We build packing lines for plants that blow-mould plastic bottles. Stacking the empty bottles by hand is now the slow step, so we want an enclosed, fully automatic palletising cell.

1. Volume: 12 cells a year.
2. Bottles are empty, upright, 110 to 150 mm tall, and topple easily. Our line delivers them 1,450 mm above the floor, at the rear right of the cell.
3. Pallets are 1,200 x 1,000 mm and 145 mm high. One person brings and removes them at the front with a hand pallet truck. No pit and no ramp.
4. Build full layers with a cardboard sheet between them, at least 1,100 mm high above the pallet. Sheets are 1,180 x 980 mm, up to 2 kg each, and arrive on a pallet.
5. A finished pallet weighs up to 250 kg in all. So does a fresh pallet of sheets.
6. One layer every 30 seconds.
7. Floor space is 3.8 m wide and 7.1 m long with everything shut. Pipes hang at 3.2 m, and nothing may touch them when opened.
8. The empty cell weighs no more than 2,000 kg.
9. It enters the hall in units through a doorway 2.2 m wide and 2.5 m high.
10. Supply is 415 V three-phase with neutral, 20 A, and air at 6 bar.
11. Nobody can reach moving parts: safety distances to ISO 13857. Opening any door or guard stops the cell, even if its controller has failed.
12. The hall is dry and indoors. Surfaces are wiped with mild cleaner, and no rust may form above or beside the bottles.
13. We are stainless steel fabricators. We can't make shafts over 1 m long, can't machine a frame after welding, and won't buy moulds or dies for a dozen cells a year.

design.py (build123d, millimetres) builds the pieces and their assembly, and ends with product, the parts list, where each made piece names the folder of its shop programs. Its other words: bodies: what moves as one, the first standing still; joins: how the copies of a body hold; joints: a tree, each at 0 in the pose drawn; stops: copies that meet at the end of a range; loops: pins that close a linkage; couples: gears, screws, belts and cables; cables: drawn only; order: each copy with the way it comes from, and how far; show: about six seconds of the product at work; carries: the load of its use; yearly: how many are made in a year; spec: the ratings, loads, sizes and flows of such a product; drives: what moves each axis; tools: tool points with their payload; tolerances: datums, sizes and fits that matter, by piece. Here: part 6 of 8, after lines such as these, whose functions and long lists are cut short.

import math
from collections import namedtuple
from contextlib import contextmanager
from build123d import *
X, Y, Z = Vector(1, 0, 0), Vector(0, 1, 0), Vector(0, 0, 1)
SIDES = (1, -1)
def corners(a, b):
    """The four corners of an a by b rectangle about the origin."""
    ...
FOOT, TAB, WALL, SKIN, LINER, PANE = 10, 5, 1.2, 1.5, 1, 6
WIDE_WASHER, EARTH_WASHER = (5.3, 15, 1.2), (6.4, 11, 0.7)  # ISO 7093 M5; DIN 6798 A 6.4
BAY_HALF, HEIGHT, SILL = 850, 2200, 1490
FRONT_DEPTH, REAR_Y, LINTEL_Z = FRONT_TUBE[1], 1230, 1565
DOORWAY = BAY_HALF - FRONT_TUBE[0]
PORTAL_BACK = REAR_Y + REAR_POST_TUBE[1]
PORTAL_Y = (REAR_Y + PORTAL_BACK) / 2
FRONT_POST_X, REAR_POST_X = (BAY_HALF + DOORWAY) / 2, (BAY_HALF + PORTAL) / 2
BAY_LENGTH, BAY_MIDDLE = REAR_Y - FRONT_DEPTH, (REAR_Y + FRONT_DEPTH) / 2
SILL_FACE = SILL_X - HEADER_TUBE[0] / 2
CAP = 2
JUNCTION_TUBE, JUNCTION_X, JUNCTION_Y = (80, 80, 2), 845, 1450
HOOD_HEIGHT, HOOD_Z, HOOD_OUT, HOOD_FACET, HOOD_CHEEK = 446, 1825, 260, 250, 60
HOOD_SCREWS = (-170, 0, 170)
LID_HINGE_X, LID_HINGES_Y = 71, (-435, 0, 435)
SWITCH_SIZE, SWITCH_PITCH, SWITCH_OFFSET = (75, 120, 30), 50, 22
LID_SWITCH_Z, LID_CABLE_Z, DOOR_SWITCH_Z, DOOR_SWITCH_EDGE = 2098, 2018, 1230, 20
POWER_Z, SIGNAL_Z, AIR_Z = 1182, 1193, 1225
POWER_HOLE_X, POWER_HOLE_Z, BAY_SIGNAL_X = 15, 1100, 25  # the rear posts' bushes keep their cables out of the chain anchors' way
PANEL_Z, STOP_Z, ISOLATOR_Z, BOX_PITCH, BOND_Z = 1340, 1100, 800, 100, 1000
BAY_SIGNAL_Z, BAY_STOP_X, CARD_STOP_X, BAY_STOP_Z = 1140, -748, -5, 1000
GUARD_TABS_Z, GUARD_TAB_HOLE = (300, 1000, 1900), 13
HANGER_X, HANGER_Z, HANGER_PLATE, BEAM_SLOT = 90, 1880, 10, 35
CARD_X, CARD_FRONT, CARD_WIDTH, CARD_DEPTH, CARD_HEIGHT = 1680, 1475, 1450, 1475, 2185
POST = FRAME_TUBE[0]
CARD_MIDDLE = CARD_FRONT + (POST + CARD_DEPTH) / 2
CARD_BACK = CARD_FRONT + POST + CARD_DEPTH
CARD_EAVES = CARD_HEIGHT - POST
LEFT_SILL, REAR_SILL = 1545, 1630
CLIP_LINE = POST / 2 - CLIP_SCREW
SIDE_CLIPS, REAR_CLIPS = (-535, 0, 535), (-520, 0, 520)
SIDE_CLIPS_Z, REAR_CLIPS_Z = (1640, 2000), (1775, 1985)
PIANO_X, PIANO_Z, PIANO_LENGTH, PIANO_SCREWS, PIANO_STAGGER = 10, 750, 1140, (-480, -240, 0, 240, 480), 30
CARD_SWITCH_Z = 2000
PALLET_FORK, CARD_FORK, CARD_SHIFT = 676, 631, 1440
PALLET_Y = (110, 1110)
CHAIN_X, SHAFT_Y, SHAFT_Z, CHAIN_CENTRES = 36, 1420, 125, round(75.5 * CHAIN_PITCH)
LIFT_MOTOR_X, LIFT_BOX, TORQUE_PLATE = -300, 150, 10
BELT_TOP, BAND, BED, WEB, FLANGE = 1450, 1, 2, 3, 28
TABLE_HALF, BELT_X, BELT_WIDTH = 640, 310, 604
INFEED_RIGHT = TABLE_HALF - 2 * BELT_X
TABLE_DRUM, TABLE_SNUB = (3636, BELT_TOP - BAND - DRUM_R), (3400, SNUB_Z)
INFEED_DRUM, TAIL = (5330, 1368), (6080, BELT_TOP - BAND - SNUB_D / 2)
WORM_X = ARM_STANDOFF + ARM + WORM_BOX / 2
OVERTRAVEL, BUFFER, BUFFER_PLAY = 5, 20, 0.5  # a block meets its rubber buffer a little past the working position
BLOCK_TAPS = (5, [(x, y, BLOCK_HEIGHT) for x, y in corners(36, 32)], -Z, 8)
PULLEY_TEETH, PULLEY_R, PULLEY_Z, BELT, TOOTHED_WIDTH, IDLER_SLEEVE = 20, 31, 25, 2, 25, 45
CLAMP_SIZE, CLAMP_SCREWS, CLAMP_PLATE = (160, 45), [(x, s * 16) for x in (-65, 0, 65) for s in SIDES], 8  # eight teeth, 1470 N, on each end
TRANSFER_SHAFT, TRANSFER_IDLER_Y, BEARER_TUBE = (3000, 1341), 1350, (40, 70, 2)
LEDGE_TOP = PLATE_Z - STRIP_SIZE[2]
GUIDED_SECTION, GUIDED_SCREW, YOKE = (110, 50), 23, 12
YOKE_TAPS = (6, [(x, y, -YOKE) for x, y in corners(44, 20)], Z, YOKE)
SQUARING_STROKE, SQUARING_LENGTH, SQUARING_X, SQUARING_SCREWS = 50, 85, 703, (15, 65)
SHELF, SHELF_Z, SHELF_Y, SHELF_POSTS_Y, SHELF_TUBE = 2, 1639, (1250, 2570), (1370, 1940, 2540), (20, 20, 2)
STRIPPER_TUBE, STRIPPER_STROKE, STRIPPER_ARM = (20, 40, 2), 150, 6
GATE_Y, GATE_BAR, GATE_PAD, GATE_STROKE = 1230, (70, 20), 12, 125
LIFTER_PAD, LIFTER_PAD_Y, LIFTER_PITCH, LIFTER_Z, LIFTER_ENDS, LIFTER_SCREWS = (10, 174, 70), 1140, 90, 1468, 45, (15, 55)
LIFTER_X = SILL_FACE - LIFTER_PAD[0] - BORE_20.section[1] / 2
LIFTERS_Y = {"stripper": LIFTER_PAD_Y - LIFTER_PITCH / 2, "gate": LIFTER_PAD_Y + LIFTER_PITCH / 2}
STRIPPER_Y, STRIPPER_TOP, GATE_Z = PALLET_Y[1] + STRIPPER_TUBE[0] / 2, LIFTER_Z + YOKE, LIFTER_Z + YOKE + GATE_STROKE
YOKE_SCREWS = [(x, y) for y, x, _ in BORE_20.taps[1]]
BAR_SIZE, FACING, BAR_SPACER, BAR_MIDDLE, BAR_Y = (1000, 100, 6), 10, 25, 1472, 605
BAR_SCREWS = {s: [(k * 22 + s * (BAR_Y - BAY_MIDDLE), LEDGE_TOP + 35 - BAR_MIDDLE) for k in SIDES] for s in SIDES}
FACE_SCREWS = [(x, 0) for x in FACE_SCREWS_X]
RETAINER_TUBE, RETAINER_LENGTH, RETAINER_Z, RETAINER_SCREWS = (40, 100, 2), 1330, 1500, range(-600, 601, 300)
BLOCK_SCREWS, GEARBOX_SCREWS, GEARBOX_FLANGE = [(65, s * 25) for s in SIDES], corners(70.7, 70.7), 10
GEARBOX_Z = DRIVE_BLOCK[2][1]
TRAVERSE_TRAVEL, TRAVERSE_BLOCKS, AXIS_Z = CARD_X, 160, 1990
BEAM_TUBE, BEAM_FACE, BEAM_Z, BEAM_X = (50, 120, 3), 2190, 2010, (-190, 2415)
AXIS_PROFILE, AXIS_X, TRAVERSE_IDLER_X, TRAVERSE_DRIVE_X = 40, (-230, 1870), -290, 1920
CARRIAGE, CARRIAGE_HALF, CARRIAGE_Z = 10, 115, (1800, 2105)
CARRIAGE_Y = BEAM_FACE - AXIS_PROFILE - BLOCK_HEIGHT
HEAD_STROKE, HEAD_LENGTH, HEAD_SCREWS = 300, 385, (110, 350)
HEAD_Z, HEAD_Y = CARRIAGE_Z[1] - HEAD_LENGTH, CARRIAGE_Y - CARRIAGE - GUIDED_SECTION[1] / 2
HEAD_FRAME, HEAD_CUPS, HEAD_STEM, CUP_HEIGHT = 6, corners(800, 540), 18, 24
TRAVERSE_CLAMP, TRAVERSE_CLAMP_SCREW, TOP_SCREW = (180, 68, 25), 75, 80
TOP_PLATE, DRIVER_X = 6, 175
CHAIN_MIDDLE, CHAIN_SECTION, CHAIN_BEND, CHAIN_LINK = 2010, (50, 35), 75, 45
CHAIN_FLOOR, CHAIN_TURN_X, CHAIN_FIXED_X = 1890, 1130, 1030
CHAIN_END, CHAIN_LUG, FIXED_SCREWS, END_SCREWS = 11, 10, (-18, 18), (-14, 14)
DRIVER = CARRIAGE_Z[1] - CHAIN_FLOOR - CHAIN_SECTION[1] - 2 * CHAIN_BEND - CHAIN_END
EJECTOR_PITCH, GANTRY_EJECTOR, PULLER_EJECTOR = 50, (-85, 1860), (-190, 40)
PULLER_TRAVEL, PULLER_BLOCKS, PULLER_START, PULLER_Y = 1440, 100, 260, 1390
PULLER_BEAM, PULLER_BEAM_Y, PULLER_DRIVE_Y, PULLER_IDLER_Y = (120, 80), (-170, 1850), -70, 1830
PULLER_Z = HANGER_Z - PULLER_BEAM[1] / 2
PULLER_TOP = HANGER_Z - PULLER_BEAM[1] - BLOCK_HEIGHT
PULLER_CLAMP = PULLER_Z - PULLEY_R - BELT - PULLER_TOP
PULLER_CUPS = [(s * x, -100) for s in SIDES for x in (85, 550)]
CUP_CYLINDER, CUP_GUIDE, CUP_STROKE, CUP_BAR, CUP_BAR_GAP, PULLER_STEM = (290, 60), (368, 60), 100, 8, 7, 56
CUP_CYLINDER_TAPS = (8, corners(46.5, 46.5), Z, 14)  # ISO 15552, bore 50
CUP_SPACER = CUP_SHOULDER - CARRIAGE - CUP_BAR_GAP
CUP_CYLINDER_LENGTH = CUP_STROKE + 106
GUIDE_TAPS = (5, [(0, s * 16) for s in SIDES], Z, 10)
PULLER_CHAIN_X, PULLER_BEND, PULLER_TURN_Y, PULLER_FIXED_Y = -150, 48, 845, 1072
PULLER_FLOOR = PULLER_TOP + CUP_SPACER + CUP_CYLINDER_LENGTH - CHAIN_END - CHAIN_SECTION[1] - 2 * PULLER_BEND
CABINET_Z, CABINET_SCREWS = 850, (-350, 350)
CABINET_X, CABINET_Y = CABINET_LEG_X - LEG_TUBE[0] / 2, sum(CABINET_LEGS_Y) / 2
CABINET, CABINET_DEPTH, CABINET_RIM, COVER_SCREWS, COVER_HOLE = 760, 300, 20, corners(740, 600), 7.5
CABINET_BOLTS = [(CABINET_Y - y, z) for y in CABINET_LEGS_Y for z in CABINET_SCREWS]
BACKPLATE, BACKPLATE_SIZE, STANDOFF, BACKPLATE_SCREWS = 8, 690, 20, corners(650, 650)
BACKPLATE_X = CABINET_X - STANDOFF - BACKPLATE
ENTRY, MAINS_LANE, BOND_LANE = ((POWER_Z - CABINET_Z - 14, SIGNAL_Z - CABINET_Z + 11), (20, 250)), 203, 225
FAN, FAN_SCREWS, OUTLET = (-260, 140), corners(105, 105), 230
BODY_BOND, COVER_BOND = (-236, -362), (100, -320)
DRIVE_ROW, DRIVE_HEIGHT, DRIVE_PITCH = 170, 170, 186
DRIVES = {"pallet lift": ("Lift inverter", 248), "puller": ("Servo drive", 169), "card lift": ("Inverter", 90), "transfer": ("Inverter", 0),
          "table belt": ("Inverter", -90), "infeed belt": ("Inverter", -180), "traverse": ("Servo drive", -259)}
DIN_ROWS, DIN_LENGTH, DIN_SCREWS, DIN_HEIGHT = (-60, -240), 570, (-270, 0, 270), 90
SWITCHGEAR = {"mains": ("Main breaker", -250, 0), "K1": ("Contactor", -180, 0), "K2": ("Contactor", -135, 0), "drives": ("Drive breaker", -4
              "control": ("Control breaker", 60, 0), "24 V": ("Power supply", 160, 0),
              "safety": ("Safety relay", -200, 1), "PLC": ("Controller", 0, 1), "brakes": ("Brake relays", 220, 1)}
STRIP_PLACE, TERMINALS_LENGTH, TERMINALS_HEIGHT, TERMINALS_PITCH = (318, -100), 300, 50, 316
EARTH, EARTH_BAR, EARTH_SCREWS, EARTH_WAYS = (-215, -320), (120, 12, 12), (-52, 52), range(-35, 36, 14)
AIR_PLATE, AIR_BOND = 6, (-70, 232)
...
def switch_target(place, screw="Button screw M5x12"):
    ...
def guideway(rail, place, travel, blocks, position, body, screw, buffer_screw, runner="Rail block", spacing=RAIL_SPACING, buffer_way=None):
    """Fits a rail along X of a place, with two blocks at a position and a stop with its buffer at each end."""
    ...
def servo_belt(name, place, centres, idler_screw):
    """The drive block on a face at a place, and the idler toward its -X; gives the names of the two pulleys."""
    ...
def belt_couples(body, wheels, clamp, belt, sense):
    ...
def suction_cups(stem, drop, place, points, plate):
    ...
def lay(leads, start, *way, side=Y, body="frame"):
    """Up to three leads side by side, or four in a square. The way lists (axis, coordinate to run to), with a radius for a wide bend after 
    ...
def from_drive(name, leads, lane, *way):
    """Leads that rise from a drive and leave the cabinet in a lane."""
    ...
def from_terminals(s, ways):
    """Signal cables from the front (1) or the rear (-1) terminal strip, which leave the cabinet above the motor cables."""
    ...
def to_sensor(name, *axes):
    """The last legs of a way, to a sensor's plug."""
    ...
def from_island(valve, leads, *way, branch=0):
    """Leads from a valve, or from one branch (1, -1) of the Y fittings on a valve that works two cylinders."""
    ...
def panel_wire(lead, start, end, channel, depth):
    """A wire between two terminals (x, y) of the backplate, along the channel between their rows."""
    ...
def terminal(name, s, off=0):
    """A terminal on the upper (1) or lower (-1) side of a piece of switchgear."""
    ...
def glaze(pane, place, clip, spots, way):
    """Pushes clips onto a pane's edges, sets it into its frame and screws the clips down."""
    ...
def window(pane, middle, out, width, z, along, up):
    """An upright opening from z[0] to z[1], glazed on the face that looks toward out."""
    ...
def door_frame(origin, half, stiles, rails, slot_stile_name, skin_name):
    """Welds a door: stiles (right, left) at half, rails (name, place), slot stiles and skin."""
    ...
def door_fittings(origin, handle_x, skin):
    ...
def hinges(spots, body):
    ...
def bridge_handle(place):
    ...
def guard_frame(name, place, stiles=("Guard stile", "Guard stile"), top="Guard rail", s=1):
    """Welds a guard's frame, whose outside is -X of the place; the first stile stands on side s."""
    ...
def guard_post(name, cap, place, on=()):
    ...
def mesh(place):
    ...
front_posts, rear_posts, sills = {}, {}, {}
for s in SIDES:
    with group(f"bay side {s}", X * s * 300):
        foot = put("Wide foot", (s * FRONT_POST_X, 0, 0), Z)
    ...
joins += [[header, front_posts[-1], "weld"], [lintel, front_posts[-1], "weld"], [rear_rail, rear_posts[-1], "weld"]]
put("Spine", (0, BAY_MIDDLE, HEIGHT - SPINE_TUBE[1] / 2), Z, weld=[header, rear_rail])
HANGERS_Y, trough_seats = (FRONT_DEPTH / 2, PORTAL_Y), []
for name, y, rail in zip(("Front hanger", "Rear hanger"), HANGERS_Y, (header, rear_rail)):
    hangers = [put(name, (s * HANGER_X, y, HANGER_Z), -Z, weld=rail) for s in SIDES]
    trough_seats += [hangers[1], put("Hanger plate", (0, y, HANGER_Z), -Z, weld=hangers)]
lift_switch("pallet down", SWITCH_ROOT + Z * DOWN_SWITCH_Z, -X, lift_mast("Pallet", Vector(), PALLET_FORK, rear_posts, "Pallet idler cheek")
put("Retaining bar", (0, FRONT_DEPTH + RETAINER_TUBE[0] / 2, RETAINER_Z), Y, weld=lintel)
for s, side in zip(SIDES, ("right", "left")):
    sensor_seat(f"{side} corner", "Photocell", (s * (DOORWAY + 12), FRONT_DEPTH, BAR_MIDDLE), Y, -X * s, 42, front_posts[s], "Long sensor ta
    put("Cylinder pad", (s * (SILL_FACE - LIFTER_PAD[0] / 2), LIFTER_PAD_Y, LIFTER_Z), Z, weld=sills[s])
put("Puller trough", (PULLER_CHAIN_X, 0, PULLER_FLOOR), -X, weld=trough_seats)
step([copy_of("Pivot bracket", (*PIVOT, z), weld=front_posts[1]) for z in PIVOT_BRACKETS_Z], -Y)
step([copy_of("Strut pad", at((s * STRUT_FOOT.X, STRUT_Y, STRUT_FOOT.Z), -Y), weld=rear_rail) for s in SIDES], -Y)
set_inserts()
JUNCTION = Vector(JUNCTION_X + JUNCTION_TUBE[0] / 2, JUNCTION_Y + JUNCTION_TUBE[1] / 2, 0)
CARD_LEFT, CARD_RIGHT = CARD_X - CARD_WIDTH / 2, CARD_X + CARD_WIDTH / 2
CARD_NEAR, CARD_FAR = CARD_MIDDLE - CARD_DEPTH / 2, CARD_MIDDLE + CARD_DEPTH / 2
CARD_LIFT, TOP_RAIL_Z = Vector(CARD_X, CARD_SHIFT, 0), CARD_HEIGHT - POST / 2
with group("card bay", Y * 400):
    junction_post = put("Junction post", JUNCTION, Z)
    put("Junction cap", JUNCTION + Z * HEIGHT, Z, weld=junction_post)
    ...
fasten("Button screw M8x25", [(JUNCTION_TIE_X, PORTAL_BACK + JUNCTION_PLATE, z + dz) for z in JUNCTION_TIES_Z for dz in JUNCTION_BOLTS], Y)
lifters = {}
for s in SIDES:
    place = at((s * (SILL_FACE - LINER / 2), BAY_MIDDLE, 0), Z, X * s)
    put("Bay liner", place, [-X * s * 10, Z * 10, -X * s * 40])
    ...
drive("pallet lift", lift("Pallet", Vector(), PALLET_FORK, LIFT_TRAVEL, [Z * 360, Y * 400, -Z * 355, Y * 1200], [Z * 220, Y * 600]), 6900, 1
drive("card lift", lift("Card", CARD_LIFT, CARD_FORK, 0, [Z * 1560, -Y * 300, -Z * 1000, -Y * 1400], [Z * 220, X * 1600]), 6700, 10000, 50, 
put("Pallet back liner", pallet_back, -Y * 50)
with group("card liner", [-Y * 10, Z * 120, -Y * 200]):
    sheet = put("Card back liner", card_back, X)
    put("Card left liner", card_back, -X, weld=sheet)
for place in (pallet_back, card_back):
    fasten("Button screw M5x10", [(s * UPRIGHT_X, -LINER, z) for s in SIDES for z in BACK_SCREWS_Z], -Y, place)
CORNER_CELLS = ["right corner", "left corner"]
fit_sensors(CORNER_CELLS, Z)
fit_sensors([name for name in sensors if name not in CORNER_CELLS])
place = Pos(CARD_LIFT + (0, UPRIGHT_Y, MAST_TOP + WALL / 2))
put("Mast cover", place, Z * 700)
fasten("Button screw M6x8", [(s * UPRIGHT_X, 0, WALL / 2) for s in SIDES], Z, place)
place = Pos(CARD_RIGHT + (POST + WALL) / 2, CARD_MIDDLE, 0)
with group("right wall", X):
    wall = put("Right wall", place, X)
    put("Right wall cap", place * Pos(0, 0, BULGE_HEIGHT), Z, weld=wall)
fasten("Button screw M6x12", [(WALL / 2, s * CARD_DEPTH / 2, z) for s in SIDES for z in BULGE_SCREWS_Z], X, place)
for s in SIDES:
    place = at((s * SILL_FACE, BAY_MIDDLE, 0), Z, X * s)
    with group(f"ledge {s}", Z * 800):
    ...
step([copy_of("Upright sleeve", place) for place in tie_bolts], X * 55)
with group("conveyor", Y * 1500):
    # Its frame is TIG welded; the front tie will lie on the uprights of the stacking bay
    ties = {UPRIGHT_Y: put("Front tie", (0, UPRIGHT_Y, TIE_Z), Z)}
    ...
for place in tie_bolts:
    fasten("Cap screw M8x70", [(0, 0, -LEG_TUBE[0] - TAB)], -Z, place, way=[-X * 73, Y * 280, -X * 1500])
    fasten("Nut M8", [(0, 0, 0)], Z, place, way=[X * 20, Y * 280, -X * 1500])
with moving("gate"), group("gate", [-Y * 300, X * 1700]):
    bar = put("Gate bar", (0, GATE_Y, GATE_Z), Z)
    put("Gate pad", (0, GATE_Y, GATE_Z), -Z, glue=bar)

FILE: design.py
with moving("stripper"), group("stripper", [Z * 100, X * 1700]):
    bar = put("Stripper bar", (0, STRIPPER_Y, STRIPPER_TOP - STRIPPER_TUBE[1] / 2), Z)
    step([copy_of("Stripper arm", at((s * LIFTER_X, LIFTERS_Y["stripper"], STRIPPER_TOP), Z, X * s), weld=bar) for s in SIDES], Z)
# Two cylinders of 20 pull with 280 N at 6 bar; each drive names one of them
for body, screw, z, way, stroke in (("gate", "Button screw M5x30", GATE_Z + GATE_BAR[1], -Z, GATE_STROKE),
                                    ("stripper", "Button screw M5x16", STRIPPER_TOP + STRIPPER_ARM, Z, STRIPPER_STROKE)):
    fasten(screw, [(s * LIFTER_X + x, LIFTERS_Y[body] + y, z) for s in SIDES for x, y in YOKE_SCREWS], Z, body=body)
    ram(body, lifters[body], (0, LIFTERS_Y[body], LIFTER_Z), way, stroke, 280, 400)

# Squaring bars at the sides, and the retaining bar at the front
for s, body in zip(SIDES, ("right bar", "left bar")):
    place = at((s * SQUARING_X, BAY_MIDDLE, LEDGE_TOP + GUIDED_SECTION[1] / 2), X * s, Y * s)
    cylinder = unit("Squaring cylinder", "Squaring yoke", place, Z * 200, body)
    fasten("Cap screw M6x60", [(k * GUIDED_SCREW, GUIDED_SECTION[1] / 2, z) for k in SIDES for z in SQUARING_SCREWS], Y, place)
    ram(body, cylinder, place.position, -X * s, SQUARING_STROKE, 138, 200)  # its regulator is set to 2 bar: it pulls with 138 N and pushes with 161, which bends the bar's ends back 3
    with moving(body):
        place = at((s * (SQUARING_X - YOKE - BAR_SPACER - BAR_SIZE[2]), BAR_Y, BAR_MIDDLE), -X * s, -Y * s)
        put("Bar spacer", place * Pos(s * (BAR_Y - BAY_MIDDLE), BAR_SCREWS[s][0][1], -BAR_SIZE[2] - BAR_SPACER), -X * s)
        put("Squaring bar", place, -X * s)
        fasten("Sunk screw M6x40", [(x, y, -0.3) for x, y in BAR_SCREWS[s]], Z, place)
        put("Bar facing", place, -X * s)
        sleeved_screws(FACE_SCREWS, place, "Button screw M5x10")
place = at((0, FRONT_DEPTH + RETAINER_TUBE[0], RETAINER_Z), Y, -X)
put("Retainer facing", place, [Z * 200, -Y * 400])
sleeved_screws([(x, 0) for x in RETAINER_SCREWS], place)

CARD_Y = CARD_SHIFT + sum(PALLET_Y) / 2
put("Card", (0, CARD_Y, SHELF_Z + SHELF), Z, "card")
joint("card", "slide", (0, CARD_Y, SHELF_Z + SHELF), -Y, range=[0, CARD_SHIFT], loose=True)

# Card puller, built on its beam and pushed in through the hood's opening
beam_side = at((-PULLER_BEAM[0] / 2, PULLER_DRIVE_Y, PULLER_Z), -X, -Y)
underside = at((0, PULLER_START, HANGER_Z - PULLER_BEAM[1]), -Z, Y)
hanger_screws = [(s * BEAM_SLOT, y) for s in SIDES for y in HANGERS_Y]
carriage = Pos(0, PULLER_Y, PULLER_TOP)
joint("puller", "slide", carriage.position, Y, range=[PULLER_START - OVERTRAVEL - PULLER_Y, PULLER_START + PULLER_TRAVEL + OVERTRAVEL - PULLER_Y])
with group("puller", [-Z * 12, -Y * 2000]):
    put("Puller beam", (0, 0, PULLER_Z), Z)
    step([copy_of("Slot nut M5", underside * Pos(x, 0)) for x in rail_screws(PULLER_TRAVEL, PULLER_BLOCKS)], Y * 1800)
    step([copy_of("Slot nut M8", at((x, y, HANGER_Z), Z, Y)) for x, y in hanger_screws]
         + [copy_of("Slot nut M8", beam_side * Pos(p)) for p in (*BLOCK_SCREWS, (PULLER_DRIVE_Y - PULLER_IDLER_Y, 0))], Y * 2050)
    guideway("Puller rail", underside, PULLER_TRAVEL, PULLER_BLOCKS, PULLER_Y - PULLER_START, "puller", "Cap screw M5x20", "Button screw M5x35")
    wheels = servo_belt("Puller", beam_side, PULLER_IDLER_Y - PULLER_DRIVE_Y, "Cap screw M8x55")
    fasten("Cap screw M8x70", [(x, y, GEARBOX_Z) for x, y in BLOCK_SCREWS], Z, beam_side)
    belt = put("Puller belt", beam_side, "threaded")
    with moving("puller"):
        place = carriage * at((-PULLER_BEAM[0] / 2 - PULLEY_Z, 0, PULLER_CLAMP), Z, Y)
        put("Clamp plate", place, [Z * 5, -X * 60])
        belt_couples("puller", wheels, put("Puller clamp", place, -Z), belt, -1)
        put("Puller carriage", carriage, -Z)
        fasten("Button screw M5x16", [(x, s * PULLER_BLOCKS / 2 + y, -CARRIAGE) for s in SIDES for y, x, _ in BLOCK_TAPS[1]], -Z, carriage)
        fasten("Cap screw M5x55", [(x, y, -PULLER_CLAMP - CARRIAGE) for x, y in CLAMP_SCREWS], -Z, place)
        put("Ejector", carriage * Pos(PULLER_EJECTOR), Z)
        fasten("Button screw M5x30", [(0, s * EJECTOR_PITCH / 2, 20) for s in SIDES], Z, carriage * Pos(PULLER_EJECTOR))
        for s in SIDES:
            place = carriage * Pos(s * CUP_CYLINDER[0], CUP_CYLINDER[1])
            put("Cylinder spacer", place, Z)
            cylinder = unit("Cup bar cylinder", "Cup bar piston", place * Pos(0, 0, CUP_SPACER), Z, "cup bar")
            fasten("Button screw M8x40", [(x, y, -CARRIAGE) for x, y in CUP_CYLINDER_TAPS[1]], -Z, place)
            place = carriage * Pos(s * CUP_GUIDE[0], CUP_GUIDE[1])
            unit("Guide bush", "Guide rod", place, Z, "cup bar")
            fasten("Button screw M5x16", [(x, y, -CARRIAGE) for x, y in GUIDE_TAPS[1]], -Z, place)
    with moving("cup bar"):
        place = carriage * Pos(0, 0, -CARRIAGE - CUP_BAR_GAP - CUP_BAR)
        with group("cup bar", -Z):
            put("Cup bar", place, Z)
            suction_cups("Puller cup stem", PULLER_STEM, place, PULLER_CUPS, CUP_BAR)
        fasten("Button screw M8x20", [(s * CUP_GUIDE[0], CUP_GUIDE[1], 0) for s in SIDES], -Z, place)
        step([copy_of("Rod nut", place * at((s * CUP_CYLINDER[0], CUP_CYLINDER[1], 0), -Z)) for s in SIDES], -Z * 30)
fasten("Button screw M8x20", [(x, y, HANGER_Z + HANGER_PLATE) for x, y in hanger_screws], Z)
PULLER_POINT = spot(place, (0, PULLER_CUPS[0][1], -PULLER_STEM - CUP_HEIGHT))
# Two cylinders of 50 pull with 1980 N at 6 bar, and the drive names one of them; a regulator holds their down stroke to 0.5 bar
ram("cup bar", cylinder, place.position, -Z, CUP_STROKE, 1980, 300, on="puller", after={"puller": -700})  # over the shelf, the card stops it after 21
arm = carriage * Pos(-CUP_CYLINDER[0], CUP_CYLINDER[1], CUP_SPACER + CUP_CYLINDER_LENGTH)
place = arm * at((PULLER_CHAIN_X + CUP_CYLINDER[0], 0, 0), Z, -Y)
step([copy_of("Puller chain", at((PULLER_CHAIN_X, PULLER_TURN_Y, PULLER_FLOOR + CHAIN_SECTION[1] / 2 + PULLER_BEND), Z, -Y)), copy_of("Cable chain end", place, "puller")], [Z * 35, -Y * 1700])
fasten("Button screw M5x12", [(PULLER_CHAIN_X + x, PULLER_FIXED_Y, PULLER_FLOOR - CAP) for x in FIXED_SCREWS], -Z)
with moving("puller"):
    put("Chain arm", arm, Z)
    fasten("Button screw M8x16", [(x, y, TOP_PLATE) for x, y in CUP_CYLINDER_TAPS[1]], Z, arm)
    fasten("Button screw M5x16", [(0, y, TOP_PLATE) for y in END_SCREWS], Z, place)

# Gantry
beam_face = at((TRAVERSE_DRIVE_X, BEAM_FACE, AXIS_Z), -Y)
carriage = Pos(0, CARRIAGE_Y, AXIS_Z)
joint("traverse", "slide", carriage.position, X, range=[-OVERTRAVEL, TRAVERSE_TRAVEL + OVERTRAVEL])
put("Axis profile", (0, BEAM_FACE - AXIS_PROFILE / 2, AXIS_Z), -Y)
guideway("Traverse rail", at((0, BEAM_FACE - AXIS_PROFILE, AXIS_Z), -Y), TRAVERSE_TRAVEL, TRAVERSE_BLOCKS, 0, "traverse", "Cap screw M5x60", "Cap screw M5x80")
wheels = servo_belt("Traverse", beam_face, TRAVERSE_DRIVE_X - TRAVERSE_IDLER_X, "Cap screw M8x70")
fasten("Nut M8", [(x, y, GEARBOX_Z) for x, y in BLOCK_SCREWS], Z, beam_face, way=X * 200)
step([copy_of("Beam sleeve", beam_face * at((x, y, -BEAM_TUBE[0]), -Z)) for x, y in BLOCK_SCREWS], Y)
fasten("Cap screw M8x120", [(x, y, -BEAM_TUBE[0]) for x, y in BLOCK_SCREWS], -Z, beam_face)

fasten("Nut M8", [(TRAVERSE_IDLER_X, BEAM_FACE + 8, AXIS_Z)], Y)
place = at((0, BEAM_FACE - PULLEY_Z, AXIS_Z + PULLEY_R + BELT), -Z)
put("Clamp plate", place, Z, "traverse")
belt = put("Traverse belt", beam_face, "threaded")
with moving("traverse"):
    put("Gantry carriage", carriage, -Y)
    fasten("Button screw M5x16", [(s * TRAVERSE_BLOCKS / 2 + x, -CARRIAGE, z) for s in SIDES for x, z, _ in BLOCK_TAPS[1]], -Y, carriage)
    belt_couples("traverse", wheels, put("Traverse clamp", carriage * Pos(0, 0, PULLEY_R + BELT), Z), belt, -1)
    fasten("Cap screw M6x20", [(s * TRAVERSE_CLAMP_SCREW, -CARRIAGE, PULLEY_R + BELT + TRAVERSE_CLAMP[2] / 2) for s in SIDES], -Y, carriage)
    fasten("Button screw M5x35", [(x, y, -TRAVERSE_CLAMP[2]) for x, y in CLAMP_SCREWS], -Z, place)
    place = at((GANTRY_EJECTOR[0], CARRIAGE_Y - CARRIAGE, GANTRY_EJECTOR[1]), -Y)
    put("Ejector", place, -Y)
    fasten("Button screw M5x30", [(0, s * EJECTOR_PITCH / 2, 20) for s in SIDES], Z, place)
    head, place = Pos(0, HEAD_Y, HEAD_Z), Pos(0, CARD_Y, HEAD_Z - YOKE - HEAD_FRAME)
    with group("head", [-Y * 10, X * CARD_X, -Z * 400, -Y * 1200]):
        cylinder = unit("Head cylinder", "Head yoke", head, Z, "head lift")
        with moving("head lift"):
            put("Head frame", place, -Z)
            fasten("Button screw M6x16", [(x, y, z - HEAD_FRAME) for x, y, z in YOKE_TAPS[1]], -Z, head)
            suction_cups("Head cup stem", HEAD_STEM, place, HEAD_CUPS, HEAD_FRAME)
    fasten("Cap screw M6x60", [(s * GUIDED_SCREW, -GUIDED_SECTION[1] / 2, z) for s in SIDES for z in HEAD_SCREWS], -Y, head)
HEAD_POINT = spot(place, -Z * (HEAD_STEM + CUP_HEIGHT))
ram("head lift", cylinder, head.position, -Z, HEAD_STROKE, 415, 400, on="traverse", after={"traverse": TRAVERSE_TRAVEL})  # it goes down over the pile only
driver = Pos(DRIVER_X, CHAIN_MIDDLE, CARRIAGE_Z[1])
step([copy_of("Cable chain", (CHAIN_TURN_X, CHAIN_MIDDLE, CHAIN_FLOOR + CHAIN_SECTION[1] / 2 + CHAIN_BEND)), copy_of("Cable chain end", driver * Pos(0, 0, -DRIVER), "traverse")], [Z * 35, -X * 500])
fasten("Button screw M5x12", [(CHAIN_FIXED_X, CHAIN_MIDDLE + y, CHAIN_FLOOR - CAP) for y in FIXED_SCREWS], -Z)
with moving("traverse"):
    put("Chain driver", driver, Z)
    put("Carriage top", (0, CARRIAGE_Y, CARRIAGE_Z[1]), Z)
    fasten("Button screw M5x16", [(x, CARRIAGE_Y - CARRIAGE / 2, CARRIAGE_Z[1] + TOP_PLATE) for x in (-TOP_SCREW, 0, TOP_SCREW)], Z)
    fasten("Button screw M5x35", [(0, y, TOP_PLATE) for y in END_SCREWS], Z, driver)

# Cabinet: the backplate is wired on the bench
cabinet, backplate = (at((x, CABINET_Y, CABINET_Z), -X, -Y) for x in (CABINET_X, BACKPLATE_X))
put("Cabinet", cabinet, [-X * 20, -Z * 100, -X * 600])
fasten("Button screw M8x16", [(x, y, SKIN) for x, y in CABINET_BOLTS], Z, cabinet)
with group("backplate", -X * 260):
    put("Backplate", backplate, -X)
    step([copy_of(name, backplate * Pos(x, DRIVE_ROW)) for name, x in DRIVES.values()], -X)
    fasten("Button screw M5x12", [(x, DRIVE_ROW + s * DRIVE_PITCH / 2, 4) for _, x in DRIVES.values() for s in SIDES], Z, backplate)
    step([copy_of("Terminal strip", backplate * Pos(s * STRIP_PLACE[0], STRIP_PLACE[1])) for s in SIDES], -X)
    fasten("Button screw M5x12", [(x, STRIP_PLACE[1] + y, 4) for x, y in corners(2 * STRIP_PLACE[0], TERMINALS_PITCH)], Z, backplate)
    put("Earth bar", backplate * Pos(EARTH), -X)
    fasten("Button screw M5x20", [(x, 0, EARTH_BAR[2]) for x in EARTH_SCREWS], Z, backplate * Pos(EARTH))
    din_rails = step([copy_of("DIN rail", backplate * Pos(0, y)) for y in DIN_ROWS], -X)
    fasten("Button screw M5x10", [(x, y, 1) for x in DIN_SCREWS for y in DIN_ROWS], Z, backplate)
    step([copy_of(name, backplate * Pos(x, DIN_ROWS[row]), snap=din_rails[row]) for name, x, row in SWITCHGEAR.values()], -X)
fasten("Button screw M8x20", BACKPLATE_SCREWS, Z, backplate)
fasten("Button screw M6x10", [(0, 0, 0)], Z, earth_washer(cabinet * Pos(*BODY_BOND, STANDOFF)))
place = cabinet * at((CABINET / 2 - SKIN, *FAN), -X)
put("Cabinet fan", place, [Y * 25, -X * 200])
fasten("Button screw M5x12", [(x, y, -SKIN) for x, y in FAN_SCREWS], -Z, place)
with group("cabinet cover", -X * 50):
    place = cabinet * Pos(0, 0, CABINET_DEPTH)
    put("Cabinet cover", place, -X)
    fasten("Button screw M6x8", [(*COVER_BOND, SKIN)], Z, place)
    fasten("Nut M6", [(0, 0, 0)], Z, earth_washer(place * at(COVER_BOND, -Z)))
fasten("Button screw M6x8", [(x, y, CABINET_DEPTH + SKIN) for x, y in COVER_SCREWS], Z, cabinet)
for name, where, screws in (("Valve island", ISLAND_AT, ISLAND_SCREWS), ("Air set", AIR_SET_AT, AIR_SET_SCREWS)):
    put(name, AIR_FACE * Pos(where), -X)
    fasten("Button screw M5x10", [(x, y, 4) for x, y in screws], Z, AIR_FACE * Pos(where))

# Hood
with group("hood", -Y * 300):
    face = put("Hood face", (0, 0, HOOD_Z), Z)
    for s in SIDES:
        put("Hood plate", (0, 0, HOOD_Z + s * (HOOD_HEIGHT + SKIN) / 2), Z * s, weld=face)
for s in SIDES:
    fasten("Button screw M5x10", [(s * (DOORWAY - SKIN), FRONT_DEPTH / 2, HOOD_Z + z) for z in HOOD_SCREWS], -X * s, way=[-X * s * 30, Y * 300, Z * 700])

# Front door. All four doors hang plumb and stay where they are left; shut, each is held by the magnet of its guard switch
guard_switch(at((-DOORWAY - DOOR_SWITCH_EDGE, FRONT_DEPTH, DOOR_SWITCH_Z), Y), through_doorway(-1))
control_box(at((BAY_STOP_X, FRONT_DEPTH, BAY_STOP_Z), Y, -X), onward=through_doorway(-1))
with moving("front door"), group("front door", -Y * 300):
    rails = [("Door rail", Pos(0, 0, z)) for z in (DOOR_Z[0] + DOOR_TUBE / 2, DOOR_Z[1] - DOOR_TUBE / 2)]
    skin = door_frame(Vector(), DOOR_HALF - DOOR_TUBE / 2, ("Door hinge stile", "Door latch stile"), rails, "Door slot stile", "Door skin")
    arms = step([copy_of("Pivot arm", (*PIVOT, z + PIVOT_BRACKET + BUSH_PROFILE[2][1]), weld=skin) for z in PIVOTS_Z], -Y)
    plate = door_fittings(Vector(), -DOORWAY - 6, skin)
    step([copy_of("Pivot bush", (*PIVOT, z + PIVOT_BRACKET), press=arm) for z, arm in zip(PIVOTS_Z, arms)], -Z * 20)
    switch_target(at((DOOR_TUBE / 2 - DOOR_HALF, DOOR_BACK, DOOR_SWITCH_Z), Y))
fasten("Nut M12", [(*PIVOT, z) for z in PIVOT_BRACKETS_Z], -Z, way=-Y * 50)
step([copy_of(name, (*PIVOT, z + PIVOT_BRACKET)) for name, z in zip(("Pivot screw", "Upper pivot screw"), PIVOT_BRACKETS_Z)], Z * 50)
joint("front door", "hinge", (*PIVOT, HANDLE_Z), Z, range=[0, DOOR_SWING])
stop("front door", 0, plate, front_posts[-1])
stop("front door", DOOR_SWING, arms[1], front_posts[1])

# Card bay: windows and door
window("Side window", (CARD_RIGHT + POST / 2, CARD_MIDDLE), X, CARD_DEPTH - POST, (SILL, CARD_EAVES), SIDE_CLIPS, SIDE_CLIPS_Z)
window("Rear window", (CARD_X, CARD_BACK), Y, CARD_WIDTH - POST, (REAR_SILL, CARD_EAVES), REAR_CLIPS, REAR_CLIPS_Z)
guard_switch(at((CARD_LEFT + CLIP_LINE, CARD_FRONT + POST, CARD_SWITCH_Z), Y))
control_box(at((CARD_RIGHT + CARD_STOP_X, CARD_FRONT + POST, BAY_STOP_Z), Y, -X), onward=through_doorway(1))
piano = Pos(CARD_RIGHT + PIANO_X + PIANO_REACH, CARD_FRONT - PIANO_GAP / 2, PIANO_Z)
unit("Continuous hinge leaf", "Continuous hinge flap", piano, -Y, "card door")
fasten("Button screw M5x10", [(-PIANO_REACH, 3, z - PIANO_STAGGER) for z in PIANO_SCREWS], -Y, piano)
with moving("card door"):
    origin, stile = Vector(CARD_X, CARD_FRONT, 0), WINDOW_HALF + CARD_STILE / 2
    fasten("Nut M5", [(-PIANO_REACH, -3, z + PIANO_STAGGER) for z in PIANO_SCREWS], Y, piano, way=-X * 30)
    with group("card door", -Y * 300):
        rails = [("Card door rail", Pos(0, 0, CARD_DOOR_Z[0] + CARD_STILE / 2)), ("Card window rail", Pos(0, 0, SILL - CARD_STILE / 2)),
                 ("Card window rail", at((0, 0, CARD_DOOR_Z[1] - CARD_STILE / 2), -Z, -X))]
        skin = door_frame(origin, stile, ("Card hinge stile", "Card latch stile"), rails, "Card slot stile", "Card door skin")
        plate = door_fittings(origin, 10 - CARD_DOOR_HALF, skin)
        window("Door window", (CARD_X, CARD_FRONT + DOOR_BACK), Y, 2 * WINDOW_HALF, (SILL, CARD_DOOR_Z[1] - CARD_STILE), DOOR_CLIPS, DOOR_CLIPS_Z)
        place = at(origin + (CARD_TARGET[0] - stile, DOOR_BACK + TARGET_PACKER, CARD_TARGET[1]), Y)
        put("Target packer", place, Y)
        switch_target(place, "Button screw M5x30")
        put("Strap packer", origin + X * stile, -Y)
        put("Hinge strap", origin + (stile, -PIANO_GAP, 0), -Y)
        fasten("Button screw M5x30", [(stile, -PIANO_GAP - STRAP, z) for z in STRAP_SCREWS_Z], -Y, Pos(origin))
    fasten("Button screw M5x10", [(-PIANO_REACH, -PIANO_GAP / 2 - STRAP, z + PIANO_STAGGER) for z in PIANO_SCREWS], -Y, piano)
joint("card door", "hinge", piano.position, Z, range=[0, CARD_DOOR_SWING])
stop("card door", 0, plate, latch_post)
stop("card door", CARD_DOOR_SWING, skin, wall)

# Gull-wing lids
for s, body in zip(SIDES, ("right lid", "left lid")):
    lid, corner, top = at((0, BAY_MIDDLE, 0), Z, X * s), BAY_HALF - LID / 2, HEIGHT - LID / 2
    foot, eye = (Vector(s * p.X, STRUT_Y, p.Z) for p in (STRUT_FOOT, STRUT_EYE))
    guard_switch(at((s * REAR_POST_X, REAR_Y, LID_SWITCH_Z), -Y, -X * s))
    with moving(body), group(body, Z * 750):
        rail = put("Lid hinge rail", lid * Pos(LID_IN + LID / 2, 0, top), Z)
        ends = [lid * Pos(corner, k * s * LID_END, top) for k in SIDES]
        bars = [put(name, place, X * s, weld=rail) for name, place in zip(("Lid rear bar", "Lid front bar"), ends)]
        uprights = [put("Lid upright", place, -Z, weld=bar) for place, bar in zip(ends, bars)]
        sill_rail = put("Lid sill rail", lid * Pos(corner, 0, SILL + LID / 2), X * s, weld=uprights)
        put("Strut lug", at(eye, -Y), -Z, weld=bars[0])
        set_inserts()
        spots = [at((LID_IN + LID, y, HEIGHT)) for y in LID_CLIPS_Y] + [at((BAY_HALF, y, SILL + LID), X, Z) for y in LID_CLIPS_Y]
        for k in SIDES:
            spots += [at((x, k * (LID_HALF - LID), HEIGHT), Z, -Y * k) for x in LID_CLIPS_X] + [at((BAY_HALF, k * (LID_HALF - LID), z), X, -Y * k) for z in LID_CLIPS_Z]
        glaze("Lid pane", lid, "Lid clip", [lid * place for place in spots], X * s + Z)
        bridge_handle(lid * at((BAY_HALF, 0, SILL + LID / 2), X))
        switch_target(at((s * LID_TARGET_X, BAY_MIDDLE + LID_END, HEIGHT - LID), -Z, Y))
    hinges([lid * Pos(LID_AXIS + Y * y) for y in LID_HINGES_Y], body)
    place = at(eye, -Y, eye - foot)
    strut = step([copy_of("Gas strut", place, f"{body} strut"), copy_of("Gas strut rod", place, f"{body} strut rod")], -Y)
    step([copy_of("Strut screw", at(foot, -Y)), copy_of("Strut screw", at(eye, -Y), body)], -Y * 40)
    joint(body, "hinge", spot(lid, LID_AXIS), -Y * s, range=[0, LID_SWING], holds_by=strut)
    joint(f"{body} strut rod", "hinge", foot - Y * STRUT_WIDTH / 2, -Y * s)
    joint(f"{body} strut", "slide", eye - Y * STRUT_WIDTH / 2, (eye - foot).normalized(), on=f"{body} strut rod", range=[0, STRUT_STROKE])
    loops.append({"between": [f"{body} strut", body], "at": listed(eye - Y * STRUT_WIDTH / 2), "axis": [0, 1, 0]})
    stop(body, 0, sill_rail, sills[s])
    stop(body, LID_SWING, *strut)

# Mesh guards: two weldments, each screwed to a post of the bays, and the double door
reach = (LEAF_WIDTH + GUARD_POST_TUBE[1]) / 2
fixed_guards = [Pos(GUARD_X, GUARD_POST_Y + reach, HEIGHT - LEAF_HEIGHT / 2), at((RIGHT_GUARD_X, CARD_BACK + DOOR_TUBE + LEAF_WIDTH / 2, HEIGHT - LEAF_HEIGHT / 2), Z, -X)]
tabs = [[Vector(x, y, z) for z in GUARD_TABS_Z] for x, y in ((GUARD_X + DOOR_TUBE / 2, PORTAL_BACK), (RIGHT_GUARD_TAB_X, CARD_BACK))]
with group("left fence", -X * 300):
    first_post = post = put("Guard hinge post", (GUARD_X, PORTAL_BACK + DOOR_TUBE / 2, 0), Z)
    step([copy_of("Guard tab", point, weld=post) for point in tabs[0]], X)
    rail = put("Guard top rail", (GUARD_X, PORTAL_BACK, GUARD_RAIL_Z), Z, weld=post)
    guard_stop = put("Guard door stop", GUARD_STOP, X, weld=rail)
    post = guard_post("Guard middle post", "Guard post cap", Pos(GUARD_X, GUARD_POST_Y), rail)
    swing_stops = {s: put("Swing stop", at(LEAF_AXES[s] - Z * (LEAF_HEIGHT - DOOR_TUBE) / 2, -Z * s, -X), -X, weld=on) for s, on in zip(SIDES, (post, first_post))}
    far, near, _ = guard_frame("left guard", fixed_guards[0])
    joins.append([near, post, "weld"])
    post = guard_post("Guard post", "Guard post cap", Pos(GUARD_X, GUARD_POST_Y + 2 * reach), far)
    put("Fence infill", (GUARD_X, 0, 0), Y, weld=post)
    set_inserts()
with group("right fence", Y * 300):
    post = guard_post("Guard post", "Guard post cap", at((RIGHT_GUARD_TAB_X - GUARD_POST_TUBE[1] / 2, CARD_BACK + DOOR_TUBE / 2, 0), Z, Y))
    step([copy_of("Guard tab", point, weld=post) for point in tabs[1]], X)
    near, far, _ = guard_frame("right guard", fixed_guards[1])
    joins.append([near, post, "weld"])
    guard_post("Guard end post", "End post cap", Pos(END_POST), far)
    set_inserts()
fasten("Button screw M6x16", [point + (GUARD_TAB_HOLE, TAB, 0) for point in tabs[0] + tabs[1]], Y)
place = Pos(GUARD_X + DOOR_TUBE / 2, PORTAL_BACK + DOOR_TUBE / 2)
put("Chain guard", place, [X * 5, Y * 60, -X * 400])
step([copy_of("Wide washer", place * at((CHAIN_GUARD, 0, z), X)) for z in CHAIN_GUARD_SCREWS_Z], X * 15)
fasten("Button screw M5x16", [(CHAIN_GUARD + WIDE_WASHER[2], 0, z) for z in CHAIN_GUARD_SCREWS_Z], X, place)
for place in fixed_guards:
    mesh(place)
for s, body in zip(SIDES, ("rear mesh door", "front mesh door")):
    place = Pos(GUARD_X, GUARD_DOORS_Y + s * (LEAF_GAP + LEAF_WIDTH / 2), GUARD_DOOR_Z)
    guard_switch(GUARD_STOP * at((GUARD_SWITCHES[0], s * GUARD_SWITCHES[1], -WEB / 2), -Z, Y * s))
    with moving(body), group(body, -X * 300):
        _, _, rails = guard_frame(f"{body} frame", place, ("Guard hinge stile", "Guard latch stile"), f"{body.capitalize()} rail", s)
        set_inserts()
        mesh(place)
        bridge_handle(place * at((-DOOR_TUBE / 2, -s * (LEAF_WIDTH - DOOR_TUBE) / 2, 0), -X, Z))
        switch_target(place * at((DOOR_TUBE / 2, -s * LEAF_TARGET[0], (LEAF_HEIGHT - DOOR_TUBE) / 2 + LEAF_TARGET[1]), X, Z))
    hinges([at(LEAF_AXES[s] + Z * z, -X, -Y * s) for z in LEAF_HINGES_Z], body)
    joint(body, "hinge", LEAF_AXES[s], -Z * s, range=[0, LEAF_SWING])
    stop(body, 0, rails[0], guard_stop)
    stop(body, LEAF_SWING, rails[1], swing_stops[s])

# Touch panel, main switch and three emergency stops outside the guards; two more stops are just inside the loading doors
control_box(at((-BAY_HALF, PORTAL_Y, PANEL_Z), -X, -Y), ["Touch panel"])
control_box(at((-BAY_HALF, GUARD_BOX_Y, ISOLATOR_Z), -X, -Y), ["Isolator"])
for y in (PORTAL_Y, GUARD_BOX_Y):
    control_box(at((-BAY_HALF, y, STOP_Z), -X, -Y))
control_box(at(END_POST + (0, DOOR_TUBE / 2, STOP_Z), Y, -X))

# Earth screws of the bays' frame, the conveyor and the left fence; their ring terminals are left out
bonds = [at((POWER_HOLE_X - REAR_POST_X, PORTAL_BACK, BOND_Z), Y), AIR_FACE * Pos(AIR_BOND), at((GUARD_X + DOOR_TUBE / 2, GUARD_BOX_Y, BOND_Z), X)]
for place, screw in zip(bonds, ("Button screw M6x10", "Button screw M6x8", "Button screw M6x10")):
    fasten(screw, [(0, 0, 0)], Z, earth_washer(place))

# ---------------------------------------------------------------- cables and air

# Supply, earth bonds and the backplate; the cores of one circuit are drawn as one lead, and cable ties are left out
UPPER, LOWER = (DRIVE_ROW - DRIVE_HEIGHT / 2 + DIN_ROWS[0] + DIN_HEIGHT / 2) / 2, sum(DIN_ROWS) / 2
BOTTOM = DIN_ROWS[1] - DIN_HEIGHT / 2 - 22
lay([MAINS], (-BAY_HALF - 32, GUARD_BOX_Y + 300, 20), (Y, GUARD_BOX_Y + 20), (Z, ISOLATOR_Z - 62))
lay([MAINS], (-BAY_HALF, GUARD_BOX_Y, ISOLATOR_Z), (X, CABINET_X - MAINS_LANE), (Z, POWER_Z), (Y, CABINET_Y - SWITCHGEAR["mains"][1]), (Z, CABINET_Z + DIN_ROWS[0]), (X, BACKPLATE_X - 75))
bay_bond, conveyor_bond, fence_bond = (spot(place, Z * 1.5) for place in bonds)
earth_ways = [
    [(X, BACKPLATE_X - 30), (Z, CABINET_Z + terminal("mains", -1)[1])],
    [(X, BACKPLATE_X - 40), (Z, CABINET_Z + BODY_BOND[1]), (X, CABINET_X - STANDOFF - 1.5)],
    [(X, CABINET_X - BOND_LANE), (Z, SIGNAL_Z), (Y, fence_bond.Y), (Z, BOND_Z), (X, fence_bond.X)],
    [(X, CABINET_X - BOND_LANE - 5), (Z, SIGNAL_Z), (Y, conveyor_bond.Y), (Z, conveyor_bond.Z), (X, conveyor_bond.X)],
    [(X, CABINET_X - BOND_LANE - 10), (Z, SIGNAL_Z), (Y, 1560), (X, bay_bond.X), (Z, BOND_Z), (Y, bay_bond.Y)],
    [(X, CABINET_X - BOND_LANE), (Y, CABINET_Y - COVER_BOND[0]), (X, CABINET_X - CABINET_DEPTH + 6.5)],
]
for x, way in zip(EARTH_WAYS, earth_ways):
    lay([EARTH_WIRE], spot(backplate, (EARTH[0] + x, EARTH[1], EARTH_BAR[2])), *way)
for start, end, channel, depth in ((terminal("mains", -1, 15), terminal("K1", -1), LOWER + 20, 52), (terminal("K1", 1, -8), terminal("K2", 1), UPPER - 20, 52),
                                   (terminal("K2", -1), terminal("drives", -1), LOWER + 20, 52), (terminal("mains", -1, -15), terminal("control", -1), LOWER + 12, 46),
                                   (terminal("control", 1), terminal("24 V", 1), UPPER - 20, 52), (terminal("drives", 1, 35), terminal("brakes", 1, 15), UPPER - 28, 24),
                                   (terminal("24 V", -1), terminal("PLC", 1, 80), LOWER, 40), (terminal("24 V", -1, 15), terminal("safety", 1, 15), LOWER - 8, 34),
                                   (terminal("safety", 1, -17), terminal("K1", -1, 10), LOWER, 28), (terminal("safety", 1), terminal("K2", -1, 10), LOWER - 16, 40),
                                   (terminal("PLC", 1, 60), terminal("brakes", 1), LOWER - 16, 28), (terminal("PLC", 1, -80), terminal("safety", 1, 8), LOWER - 22, 52),
                                   (terminal("safety", -1, 15), terminal("brakes", -1), BOTTOM, 24)):
    panel_wire(WIRE, start, end, channel, depth)
for s in SIDES:  # both channels of the stops and guard switches, and the dump valve's coil
    panel_wire(SIGNAL, terminal("safety", -1, 6 * s), (s * STRIP_PLACE[0], STRIP_PLACE[1] - TERMINALS_LENGTH / 2), BOTTOM, 34)
drive_places = [x for _, x in DRIVES.values()]
for k, x in enumerate(drive_places):
    panel_wire(WIRE, terminal("drives", 1, 21 - 6 * k), (x, DRIVE_ROW - DRIVE_HEIGHT / 2), UPPER + 18 - 6 * abs(k - 3), 30 + 4 * k)
lay([SIGNAL], spot(backplate, (90, DIN_ROWS[1], 80)), (X, BACKPLATE_X - 135), (Y, CABINET_Y - drive_places[0]), (Z, CABINET_Z + DRIVE_ROW - DRIVE_HEIGHT / 2))
lay([SIGNAL], spot(backplate, (SWITCHGEAR["safety"][1], DIN_ROWS[1], 120)), (X, BACKPLATE_X - 142), (Y, CABINET_Y - drive_places[-1] + 10), (Z, CABINET_Z + DRIVE_ROW - DRIVE_HEIGHT / 2))
for a, b in zip(drive_places, drive_places[1:]):
    for depth in (135, 125):  # fieldbus, safe torque off
        panel_wire(SIGNAL, (a - 10, DRIVE_ROW - DRIVE_HEIGHT / 2), (b + 10, DRIVE_ROW - DRIVE_HEIGHT / 2), UPPER + 20, depth)
lay([WIRE], spot(backplate, (STRIP_PLACE[0] + 15, -120, TERMINALS_HEIGHT)), (X, CABINET_X - FAN[1]), (Y, CABINET_Y - 368), (Z, CABINET_Z + FAN[0] + 60))

for s in SIDES:
    lay([ENCODER], spot(backplate, (s * 60, DIN_ROWS[1] - DIN_HEIGHT / 2, 55)), (Z, CABINET_Z - 320), (X, BACKPLATE_X - 130), (Y, CABINET_Y - s * 268),
        (Z, CABINET_Z - 220), (Y, CABINET_Y - s * STRIP_PLACE[0]), (X, BACKPLATE_X - TERMINALS_HEIGHT))

# Motors with their brakes, and encoders
WORM_MOTOR_X, CARD_GAP_Y, RISER_X = -TABLE_HALF - WEB - WORM_X, 2938, CARD_LEFT - POST / 2 - 12
from_drive("pallet lift", [MOTOR], 11, (Y, SHAFT_Y), (Z, SHAFT_Z + 245), (X, LIFT_MOTOR_X - 127))
from_drive("pallet lift", [ENCODER], 0, (Y, SHAFT_Y), (X, LIFT_MOTOR_X), (Z, SHAFT_Z + 560))
from_drive("puller", [MOTOR, ENCODER], 12.5, (Y, 1520), (X, POWER_HOLE_X - REAR_POST_X), (Z, POWER_HOLE_Z), (Y, 200), (Z, PULLER_Z), (X, -620), (Y, PULLER_DRIVE_Y), (X, -335))
from_drive("card lift", [MOTOR], 0, (Y, CARD_GAP_Y - 5), (X, 1215), (Y, CARD_SHIFT + SHAFT_Y), (Z, SHAFT_Z + 245), (X, CARD_X + LIFT_MOTOR_X - 114))
from_drive("card lift", [ENCODER], 1, (Y, CARD_GAP_Y + 5), (X, CARD_X + LIFT_MOTOR_X), (Y, CARD_SHIFT + SHAFT_Y), (Z, SHAFT_Z + 500))
from_drive("traverse", [MOTOR, ENCODER], 2.5, (Y, CARD_FAR + 10), (X, RISER_X), (Z, TOP_RAIL_Z), (Y, 2256), (Z, 1926), (X, TRAVERSE_DRIVE_X + 150), (Y, BEAM_FACE - 110), (Z, AXIS_Z - 30))
from_drive("infeed belt", [MOTOR], 4, (Y, INFEED_DRUM[0] + 130), (Z, 1240), (X, INFEED_RIGHT + WEB + WORM_X - 40))
from_drive("table belt", [MOTOR], 5, (Y, TABLE_DRUM[0] - 130), (Z, 1240), (X, WORM_MOTOR_X + 40))
from_drive("transfer", [ENCODER], 6, (Y, TRANSFER_SHAFT[0] - 50), (Z, 1000), (X, WORM_MOTOR_X + 65))
from_drive("transfer", [MOTOR], 7, (Y, TRANSFER_SHAFT[0] - 115), (X, WORM_MOTOR_X + 40))

# Sensors, guard switches, stops and the touch panel
TO_LID_SWITCH = [(Y, PORTAL_Y - 10), (Z, LID_CABLE_Z), (Y, REAR_Y - 20), (Z, LID_SWITCH_Z - SWITCH_SIZE[1] / 2)]
island, air_set = (spot(AIR_FACE, (*where, 40)) for where in (ISLAND_AT, AIR_SET_AT))
from_terminals(1, [
    [(Y, 1575), (X, JUNCTION.X), (Y, JUNCTION_Y + 8), (Z, CARD_SWITCH_Z), (Y, CARD_FRONT + POST + 20), (X, CARD_LEFT)],
    [(Y, 1540), (X, REAR_POST_X), *TO_LID_SWITCH],
    *([(Y, y), *to_sensor(name, X, Z, Y)] for name, y in (("stack top", 1500), ("pallet down", 1494), ("pallet up", 1488))),
    [(Y, 1510), (X, 7.5 - REAR_POST_X), (Y, 120), (X, -DOORWAY - DOOR_SWITCH_EDGE), (Y, FRONT_DEPTH + SWITCH_SIZE[2])],
    [(Y, 1516), (X, 2.5 - REAR_POST_X), *TO_LID_SWITCH],
    [(Y, 1522), (X, -2.5 - REAR_POST_X), (Y, PORTAL_Y), (Z, PANEL_Z), (X, -BAY_HALF)],
    [(Y, 1528), (X, -7.5 - REAR_POST_X), (Y, PORTAL_Y), (Z, STOP_Z), (X, -BAY_HALF)],
    to_sensor("plate out", Y, X, Z),
    [(Y, 1546), (X, BAY_STOP_X), (Z, BAY_SIGNAL_Z), (Y, FRONT_DEPTH / 2 - 3), (Z, BAY_STOP_Z), (Y, FRONT_DEPTH)],
    *([(Y, 1552), (X, s * (REAR_POST_X - BAY_SIGNAL_X)), (Z, BAY_SIGNAL_Z + 6), *to_sensor(name, Y), (X, s * 790), *to_sensor(name, Z, X)] for s, name in zip(SIDES, CORNER_CELLS)),
    *([(Y, 1940), (X, s * 760), *to_sensor(name, Y, Z, X)] for s, name in zip(SIDES, ("right belt full", "left belt full"))),
    [(Y, air_set.Y + 96), (Z, air_set.Z), (X, air_set.X + 40 - AIR_SET[2])],  # the dump valve
])
GUARD_SWITCH_Z = GUARD_STOP.position.Z - SWITCH_SIZE[2] / 2
from_terminals(-1, [
    [(Y, 2900), (X, 850), *to_sensor("card level", Y, Z, X)],
    *([(Y, CARD_GAP_Y + off), *to_sensor(f"card {end}", X, Z, Y)] for end, off in (("down", -6), ("up", 0))),
    [(Y, CARD_GAP_Y + 6), (X, CARD_RIGHT + CARD_STOP_X), (Y, CARD_NEAR), (Z, BAY_STOP_Z), (Y, CARD_FRONT + POST)],
    *([(Y, CARD_FAR - off), (X, RISER_X), (Z, TOP_RAIL_Z - 8 - off), (Y, 2268 + off), *to_sensor(f"head over {end}", Z, X, Y)] for end, off in (("belts", 12), ("pile", 6))),
    [(Y, END_POST.Y - 50), (X, END_POST.X - 70), (Y, END_POST.Y), (X, END_POST.X), (Z, STOP_Z), (Y, END_POST.Y + DOOR_TUBE / 2)],
    [*to_sensor("queue", Y), (X, -760), *to_sensor("queue", Z, X)],
    [(Y, GUARD_BOX_Y), (Z, STOP_Z), (X, -BAY_HALF)],
    [(Y, 2855), (Z, 1240), (Y, 2700), (X, -610), *to_sensor("plate back", Y, X, Z)],
    [(Y, GUARD_CABLE_Y[1]), (X, GUARD_X + 23), (Z, GUARD_RAIL_Z), (Y, GUARD_CABLE_Y[0]), (X, -770), (Z, GUARD_SWITCH_Z), (Y, GUARD_DOORS_Y + 123)],
])
lay([SIGNAL], (-700, GUARD_DOORS_Y + 49, GUARD_SWITCH_Z), (Y, GUARD_DOORS_Y - 49))

# Air: supply, valves, and each cylinder's two tubes with the cable of its reed switches
lay([HOSE], (-BAY_HALF - 30, air_set.Y - 190, 8), (X, air_set.X), (Z, air_set.Z), (Y, air_set.Y - AIR_SET[0] / 2))
lay([HOSE, SIGNAL], air_set + (0, 50, AIR_SET[1] / 2), (Z, island.Z - ISLAND[1] / 2))
lay([ENCODER], spot(backplate, (STRIP_PLACE[0] + 12, STRIP_PLACE[1] + 140, TERMINALS_HEIGHT)), (X, -445), (Z, POWER_Z), (Y, island.Y), (X, island.X), (Z, island.Z + ISLAND[1] / 2))
VACUUM_AXIS = [MAIN_AIR, MAIN_AIR, AIR, SIGNAL]  # two tubes for the cylinder, one for the ejector
for k, s in enumerate(SIDES):
    for valve, (body, stroke, off) in enumerate((("gate", GATE_STROKE, -5.5), ("stripper", STRIPPER_STROKE, 5.5))):
        from_island(valve, [PILOT_AIR, PILOT_AIR, REED], (Y, 1610 + off), (X, s * (REAR_POST_X + off)), (Y, LIFTERS_Y[body] + 14), (Z, LIFTER_Z - stroke - LIFTER_ENDS), branch=s)
    from_island(k + 2, [AIR, AIR, REED], (Y, 1565), (X, s * REAR_POST_X), (Y, 1036), (Z, LEDGE_TOP + 25), (Y, BAY_MIDDLE + GUIDED_SECTION[0] / 2))
cylinder_back = PULLER_Y + CUP_CYLINDER[1] + 32
chain_z = PULLER_FLOOR + CHAIN_SECTION[1] / 2
from_island(4, VACUUM_AXIS, (Y, 1545), (X, -752), (Y, PORTAL_BACK + 15), (Z, 2110), (X, -70), (Z, 1934), (X, PULLER_CHAIN_X), (Y, 1200), (Z, chain_z),
            (Y, PULLER_TURN_Y - PULLER_BEND, PULLER_BEND), (Z, chain_z + 2 * PULLER_BEND, PULLER_BEND), "puller", (Y, cylinder_back + 45), (X, -CUP_CYLINDER[0]), (Y, cylinder_back))
lay([AIR, AIR], (-CUP_CYLINDER[0], cylinder_back, 1810), (Y, cylinder_back + 35), (Z, 1755), (X, CUP_CYLINDER[0]), (Z, 1810), (Y, cylinder_back), side=X, body="puller")
ejector = Vector(PULLER_EJECTOR[0], PULLER_Y + PULLER_EJECTOR[1], PULLER_TOP + 10)
lay([AIR, SIGNAL], (32 - CUP_CYLINDER[0], ejector.Y + 10, ejector.Z + 50), (X, ejector.X), (Z, ejector.Z + 10), body="puller")
stems = sorted(x for x, _ in PULLER_CUPS)
port_z = PULLER_POINT.Z + CUP_HEIGHT + PULLER_STEM - 4
lay([AIR], ejector - Y * 33, (Y, PULLER_POINT.Y - 160), "cup bar", (Z, port_z), (Y, PULLER_POINT.Y - 50), (X, stems[1]), (Y, PULLER_POINT.Y - 9), body="puller")
for a, b in zip(stems, stems[1:]):
    lay([AIR], (a + 10, PULLER_POINT.Y, port_z), (X, b - 10), body="cup bar")
chain_z = CHAIN_FLOOR + CHAIN_SECTION[1] / 2
from_island(6, VACUUM_AXIS, (Y, 1590), (X, JUNCTION.X), (Y, JUNCTION_Y + 25), (Z, chain_z), (Y, CHAIN_MIDDLE), (X, CHAIN_TURN_X + CHAIN_BEND, CHAIN_BEND),
            (Z, chain_z + 2 * CHAIN_BEND, CHAIN_BEND), "traverse", (X, 0), (Z, 1980), (Y, HEAD_Y - GUIDED_SECTION[1] / 2))
ejector = Vector(GANTRY_EJECTOR[0], CARRIAGE_Y - CARRIAGE - 10, GANTRY_EJECTOR[1])
lay([AIR, SIGNAL], (-GUIDED_SECTION[0] / 2, ejector.Y, ejector.Z), (X, ejector.X + 12), side=Z, body="traverse")
port_z = HEAD_POINT.Z + CUP_HEIGHT + HEAD_STEM - 4
for k, (x, y) in enumerate(HEAD_CUPS):  # their upright runs are spiral tube that follows the stroke, drawn straight
    lay([AIR], ejector + (math.copysign(4, x), -10, 8 * (k % 2)), (Y, 2050 - 8 * (k % 2)), "head lift", (Z, port_z), (X, x), (Y, CARD_Y + y - math.copysign(9, y)), body="traverse")

# Each lid has a pull cord, whose slack hangs inside the bay: open, the lid is drawn down by it from the floor
for s, body in zip(SIDES, ("right lid", "left lid")):
    lay([CORD], (s * (BAY_HALF - LID), 230, SILL + LID / 2), (X, s * (SILL_FACE - 20)), "frame", (Z, 830), (Y, 175), (Z, 1400), (X, s * SILL_FACE), body=body)


if __name__ == "__main__":
    assembly = Compound(children=[
        *placed("Rivet nut M5", make_rivet_nut_m5()),  # Rivet nut M5
        *placed("Rivet nut M6", make_rivet_nut_m6()),  # Rivet nut M6
        *placed("Rivet nut M8", make_rivet_nut_m8()),  # Rivet nut M8
        *placed("Cable bush", make_cable_bush()),  # Cable bush
        *placed("Deep cable bush", make_deep_cable_bush()),  # Deep cable bush
        *placed("Wide foot", make_wide_foot()),  # Wide foot
        *placed("Foot", make_foot()),  # Foot
        *placed("Conveyor foot", make_conveyor_foot()),  # Conveyor foot
        *placed("Hinge post", make_hinge_post()),  # Hinge post
        *placed("Latch post", make_latch_post()),  # Latch post
        *placed("Header", make_header()),  # Header
        *placed("Lintel", make_lintel()),  # Lintel
        *placed("Rear post", make_rear_post()),  # Rear post
        *placed("Panel post", make_panel_post()),  # Panel post
        *placed("Rear post cap", make_rear_post_cap()),  # Rear post cap
        *placed("Rear rail", make_rear_rail()),  # Rear rail
        *placed("Sill", make_sill()),  # Sill
        *placed("Skirting rail", make_skirting_rail()),  # Skirting rail
        *placed("Spine", make_spine()),  # Spine
        *placed("Front hanger", make_front_hanger()),  # Front hanger
        *placed("Rear hanger", make_rear_hanger()),  # Rear hanger
        *placed("Hanger plate", make_hanger_plate()),  # Hanger plate
        *placed("Bay wall", make_bay_wall()),  # Bay wall
        *placed("Bay liner", make_bay_liner()),  # Bay liner
        *placed("Junction post", make_junction_post()),  # Junction post
        *placed("Junction tab", make_junction_tab()),  # Junction tab
        *placed("Junction cap", make_junction_cap()),  # Junction cap
        *placed("Junction panel", make_junction_panel()),  # Junction panel
        *placed("Junction tie", make_junction_tie()),  # Junction tie
        *placed("Junction flange", make_junction_flange()),  # Junction flange
        *placed("Junction bracket", make_junction_bracket()),  # Junction bracket
        *placed("Junction bracket cap", make_junction_bracket_cap()),  # Junction bracket cap
        *placed("Hood face", make_hood_face()),  # Hood face
        *placed("Hood plate", make_hood_plate()),  # Hood plate
